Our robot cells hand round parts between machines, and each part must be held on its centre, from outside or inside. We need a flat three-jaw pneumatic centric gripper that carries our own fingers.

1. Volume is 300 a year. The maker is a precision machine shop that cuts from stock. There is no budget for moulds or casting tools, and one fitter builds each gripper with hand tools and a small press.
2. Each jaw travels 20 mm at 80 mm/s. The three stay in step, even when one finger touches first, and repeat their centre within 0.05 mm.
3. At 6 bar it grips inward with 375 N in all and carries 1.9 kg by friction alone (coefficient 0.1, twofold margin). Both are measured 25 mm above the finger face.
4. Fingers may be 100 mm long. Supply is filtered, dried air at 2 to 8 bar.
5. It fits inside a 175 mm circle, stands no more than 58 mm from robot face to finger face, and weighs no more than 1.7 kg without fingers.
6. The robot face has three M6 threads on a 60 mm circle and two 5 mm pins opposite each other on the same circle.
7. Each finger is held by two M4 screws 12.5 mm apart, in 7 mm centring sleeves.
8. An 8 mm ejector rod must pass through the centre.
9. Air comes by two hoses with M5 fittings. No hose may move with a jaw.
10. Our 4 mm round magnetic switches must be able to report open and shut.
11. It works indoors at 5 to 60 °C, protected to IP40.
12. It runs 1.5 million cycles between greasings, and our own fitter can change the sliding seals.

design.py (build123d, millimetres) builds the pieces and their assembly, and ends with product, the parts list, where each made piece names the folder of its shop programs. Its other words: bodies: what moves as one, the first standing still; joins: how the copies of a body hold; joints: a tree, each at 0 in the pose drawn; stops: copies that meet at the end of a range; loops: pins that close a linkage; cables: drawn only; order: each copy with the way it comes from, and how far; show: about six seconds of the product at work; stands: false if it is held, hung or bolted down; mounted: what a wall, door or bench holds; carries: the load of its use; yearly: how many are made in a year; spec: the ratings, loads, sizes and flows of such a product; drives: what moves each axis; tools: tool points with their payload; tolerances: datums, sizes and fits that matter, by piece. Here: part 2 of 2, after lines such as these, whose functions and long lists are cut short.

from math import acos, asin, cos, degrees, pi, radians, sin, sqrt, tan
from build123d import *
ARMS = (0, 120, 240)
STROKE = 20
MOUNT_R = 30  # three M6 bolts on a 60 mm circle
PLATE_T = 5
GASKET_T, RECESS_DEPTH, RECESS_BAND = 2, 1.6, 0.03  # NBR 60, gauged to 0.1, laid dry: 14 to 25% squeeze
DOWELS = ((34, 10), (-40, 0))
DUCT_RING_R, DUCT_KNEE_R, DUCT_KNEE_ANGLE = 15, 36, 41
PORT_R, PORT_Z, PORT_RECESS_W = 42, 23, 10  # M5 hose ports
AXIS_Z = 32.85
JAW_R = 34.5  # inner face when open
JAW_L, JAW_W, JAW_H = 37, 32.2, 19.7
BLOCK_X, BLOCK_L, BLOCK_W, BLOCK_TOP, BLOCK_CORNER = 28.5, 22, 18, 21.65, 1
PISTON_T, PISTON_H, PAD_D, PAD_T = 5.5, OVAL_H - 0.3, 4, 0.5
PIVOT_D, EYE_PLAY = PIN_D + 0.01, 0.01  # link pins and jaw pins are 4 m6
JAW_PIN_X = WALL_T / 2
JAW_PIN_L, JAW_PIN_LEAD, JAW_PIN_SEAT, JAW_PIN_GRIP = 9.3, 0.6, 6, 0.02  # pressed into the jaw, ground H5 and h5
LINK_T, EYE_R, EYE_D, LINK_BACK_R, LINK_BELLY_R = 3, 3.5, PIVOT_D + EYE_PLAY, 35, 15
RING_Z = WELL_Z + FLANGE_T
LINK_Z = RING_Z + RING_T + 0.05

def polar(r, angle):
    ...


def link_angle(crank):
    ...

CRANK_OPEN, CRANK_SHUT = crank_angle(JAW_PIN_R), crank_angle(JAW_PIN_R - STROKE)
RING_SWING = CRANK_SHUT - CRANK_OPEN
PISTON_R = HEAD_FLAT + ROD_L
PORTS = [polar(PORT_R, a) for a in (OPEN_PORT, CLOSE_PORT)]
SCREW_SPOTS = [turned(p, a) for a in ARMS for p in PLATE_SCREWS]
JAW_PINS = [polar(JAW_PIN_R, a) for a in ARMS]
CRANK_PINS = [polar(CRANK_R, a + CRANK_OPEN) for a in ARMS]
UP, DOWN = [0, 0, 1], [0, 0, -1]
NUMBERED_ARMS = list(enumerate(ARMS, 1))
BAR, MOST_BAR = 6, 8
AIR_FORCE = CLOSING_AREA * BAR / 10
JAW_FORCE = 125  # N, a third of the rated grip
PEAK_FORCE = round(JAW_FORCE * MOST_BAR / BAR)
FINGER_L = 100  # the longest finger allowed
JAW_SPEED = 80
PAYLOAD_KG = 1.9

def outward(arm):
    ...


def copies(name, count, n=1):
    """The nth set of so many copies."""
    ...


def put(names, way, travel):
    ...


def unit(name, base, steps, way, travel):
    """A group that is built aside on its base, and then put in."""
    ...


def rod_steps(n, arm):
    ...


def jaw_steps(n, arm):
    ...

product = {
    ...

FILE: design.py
    "joints": [
        *[{"name": f"jaw {n}", "type": "slide", "on": "frame", "moves": f"jaw {n}", "at": [*polar(PISTON_R, a), AXIS_Z],
           "axis": outward(a), "range": [-STROKE, 0]} for n, a in NUMBERED_ARMS],
        {"name": "ring", "type": "hinge", "on": "frame", "moves": "ring", "at": [0, 0, RING_Z], "axis": UP,
         "range": [0, RING_SWING]},
        *[{"name": f"link {n}", "type": "hinge", "on": "ring", "moves": f"link {n}", "at": [*p, LINK_Z + LINK_T / 2],
           "axis": UP, "range": [link_angle(CRANK_SHUT) - link_angle(CRANK_OPEN) - RING_SWING, 0]}
          for n, p in enumerate(CRANK_PINS, 1)],
    ],
    "loops": [{"between": [f"link {n}", f"jaw {n}"], "at": [*p, LINK_Z + LINK_T / 2], "axis": UP}
              for n, p in enumerate(JAW_PINS, 1)],
    "stops": [{"joint": f"jaw {n}", "at": at, "between": [f"{piece}-{n}", f"Piston-{n}"]}
              for n, _ in NUMBERED_ARMS for at, piece in ((0, "Jaw"), (-STROKE, "End plate"))],
    "drives": [{"joint": f"jaw {n}", "by": [f"Piston-{n}", f"Jaw-{n}"], "rated": JAW_FORCE,
                "peak": PEAK_FORCE, "speed": JAW_SPEED} for n, _ in NUMBERED_ARMS],
    "tools": [{"on": "Jaw-1", "at": [JAW_R + BLOCK_X, 0, AXIS_Z + BLOCK_TOP], "payload_kg": PAYLOAD_KG}],
    # Supply: filtered, dried air (ISO 8573-1 class 7:4:4) at 2 to 8 bar from a 5/2 valve outside, on the two M5 ports.
    # Each hose has a pilot-operated check valve with a hand vent, packed with the gripper; both are vented before service.
    # The gripper has no rail, board or lead of its own; the two C-slots take the user's magnetic switches, which the
    # magnets in the jaws work.
    "cables": [],
    # O-rings are stretched into their grooves, not slid straight on
    # Torques in N m: rods 1.2, piston nuts 0.6, M3 1, M2.5 0.6, M2 0.25.
    # Grease, renewed every 2 million cycles: lithium EP, NLGI 2, on the teeth and in their pockets, in the link eyes, on
    # the ring bush and in the journal's groove; PTFE pneumatic grease on bores, rods and all O-rings.
    # Jaw pins: a finger in a scallop holds the ring so that the link eyes lie in their nests, each jaw is drawn out to
    # its stop, and an anvil backs its deck while the pin is pressed home.
    # Service: with its pin drawn and its end plate and piston off, a jaw slides out, and the rod seals are picked out
    # through the bushes. Bushes, rods, hub, gasket and bottom plate stay; a key in the rod holds it against its nut.
    "order": [
        {"put": ["Housing-1"]},
        put(copies("Plate dowel", 2), DOWN, 12),
        *unit("plate unit", "Bottom plate-1", [put(copies("Port plug", 2), DOWN, 8), put("Gasket-1", UP, 5)], DOWN, 10),
        put(copies("Plate screw", len(SCREW_SPOTS)), DOWN, 15),
        *unit("ring unit", "Ring-1", [put(copies("Link pin", 3), UP, 12), put("Ring bush-1", DOWN, 12)], UP, 35),
        put(copies("Link", 3), UP, 30),
        *unit("hub unit", "Hub-1", [put(copies("Riser ball", 3), DOWN, 10), put(copies("Hub dowel", 2), DOWN, 10),
                                    put("Hub seal-2", DOWN, 15), put("Hub seal-1", DOWN, 10)], UP, 45),
        put(copies("Hub screw", 3), DOWN, 15),
        *[step for n, a in NUMBERED_ARMS for step in rod_steps(n, a)],
        *[step for n, a in NUMBERED_ARMS for step in jaw_steps(n, a)],
        put(copies("Jaw pin", 3), DOWN, 35),
        put(copies("Access plug", 3), DOWN, 10),
        put("Cover-1", UP, 15),
        put([f"Small screw-{k}" for k in (13, 14, 15)], UP, 20),
    ],
    "show": [{"move": {"jaw 1": at}, "seconds": seconds}
             for at, seconds in ((-STROKE, 1.5), (0, 1.5), (-STROKE / 2, 0.75), (-STROKE, 0.75), (0, 1.5))],
    "carries": [{"on": copies("Jaw", 3), "newtons": round(PAYLOAD_KG * 9.81)}],
    "tolerances": {"Bottom plate": {"datums": [[*polar(MOUNT_R, ARMS[0]), PLATE_T], *[[*p, PLATE_T / 2] for p in DOWELS]],
                                    "features": [{"at": [DUCT_RING_R, 0, PLATE_T - RECESS_DEPTH], "place": RECESS_BAND}]},
                   "Jaw": {"features": [{"at": [JAW_PIN_X, 0, (JAW_PIN_SEAT - JAW_H) / 2], "size": "H5"}]},
                   "Jaw pin": {"features": [{"at": [PIVOT_D / 2, 0, -JAW_PIN_L / 2], "size": "h5"}]}},
    "stands": False,
    "mounted": ["Bottom plate-1", "Housing-1"],
    "spec": {
        "grams": 1590,
        "size": [None, None, AXIS_Z + BLOCK_TOP],
        "ip": 40,  # with the mounting bolts in, which bar the two breathers
        "mates": [["Housing-1", "M5"], ["Bottom plate-1", "PCD 60"], ["Jaw-1", "M4"]],
        "work": [{"drive": "jaw 1", "by": "fluid", "out": "jaw 1", "travel": STROKE, "newtons": JAW_FORCE, "rated": AIR_FORCE}],
        "loads": [{"in": "Jaw-1", "bar": MOST_BAR},
                  {"on": "Jaw-1", "newtons": PEAK_FORCE, "way": outward(0),
                   "at": [JAW_R + BLOCK_X, 0, AXIS_Z + BLOCK_TOP + FINGER_L]}],
        "flows": [{"of": "air", "bar": BAR, "in": [*port, PORT_Z - 2], "out": [*polar(r, a), AXIS_Z],
                   "open": {"jaw 1": -STROKE / 2}, "bore": 1}
                  for port, r in zip(PORTS, (PISTON_R + PISTON_T + STROKE / 4, PISTON_R - STROKE / 4)) for a in ARMS],
    },
}
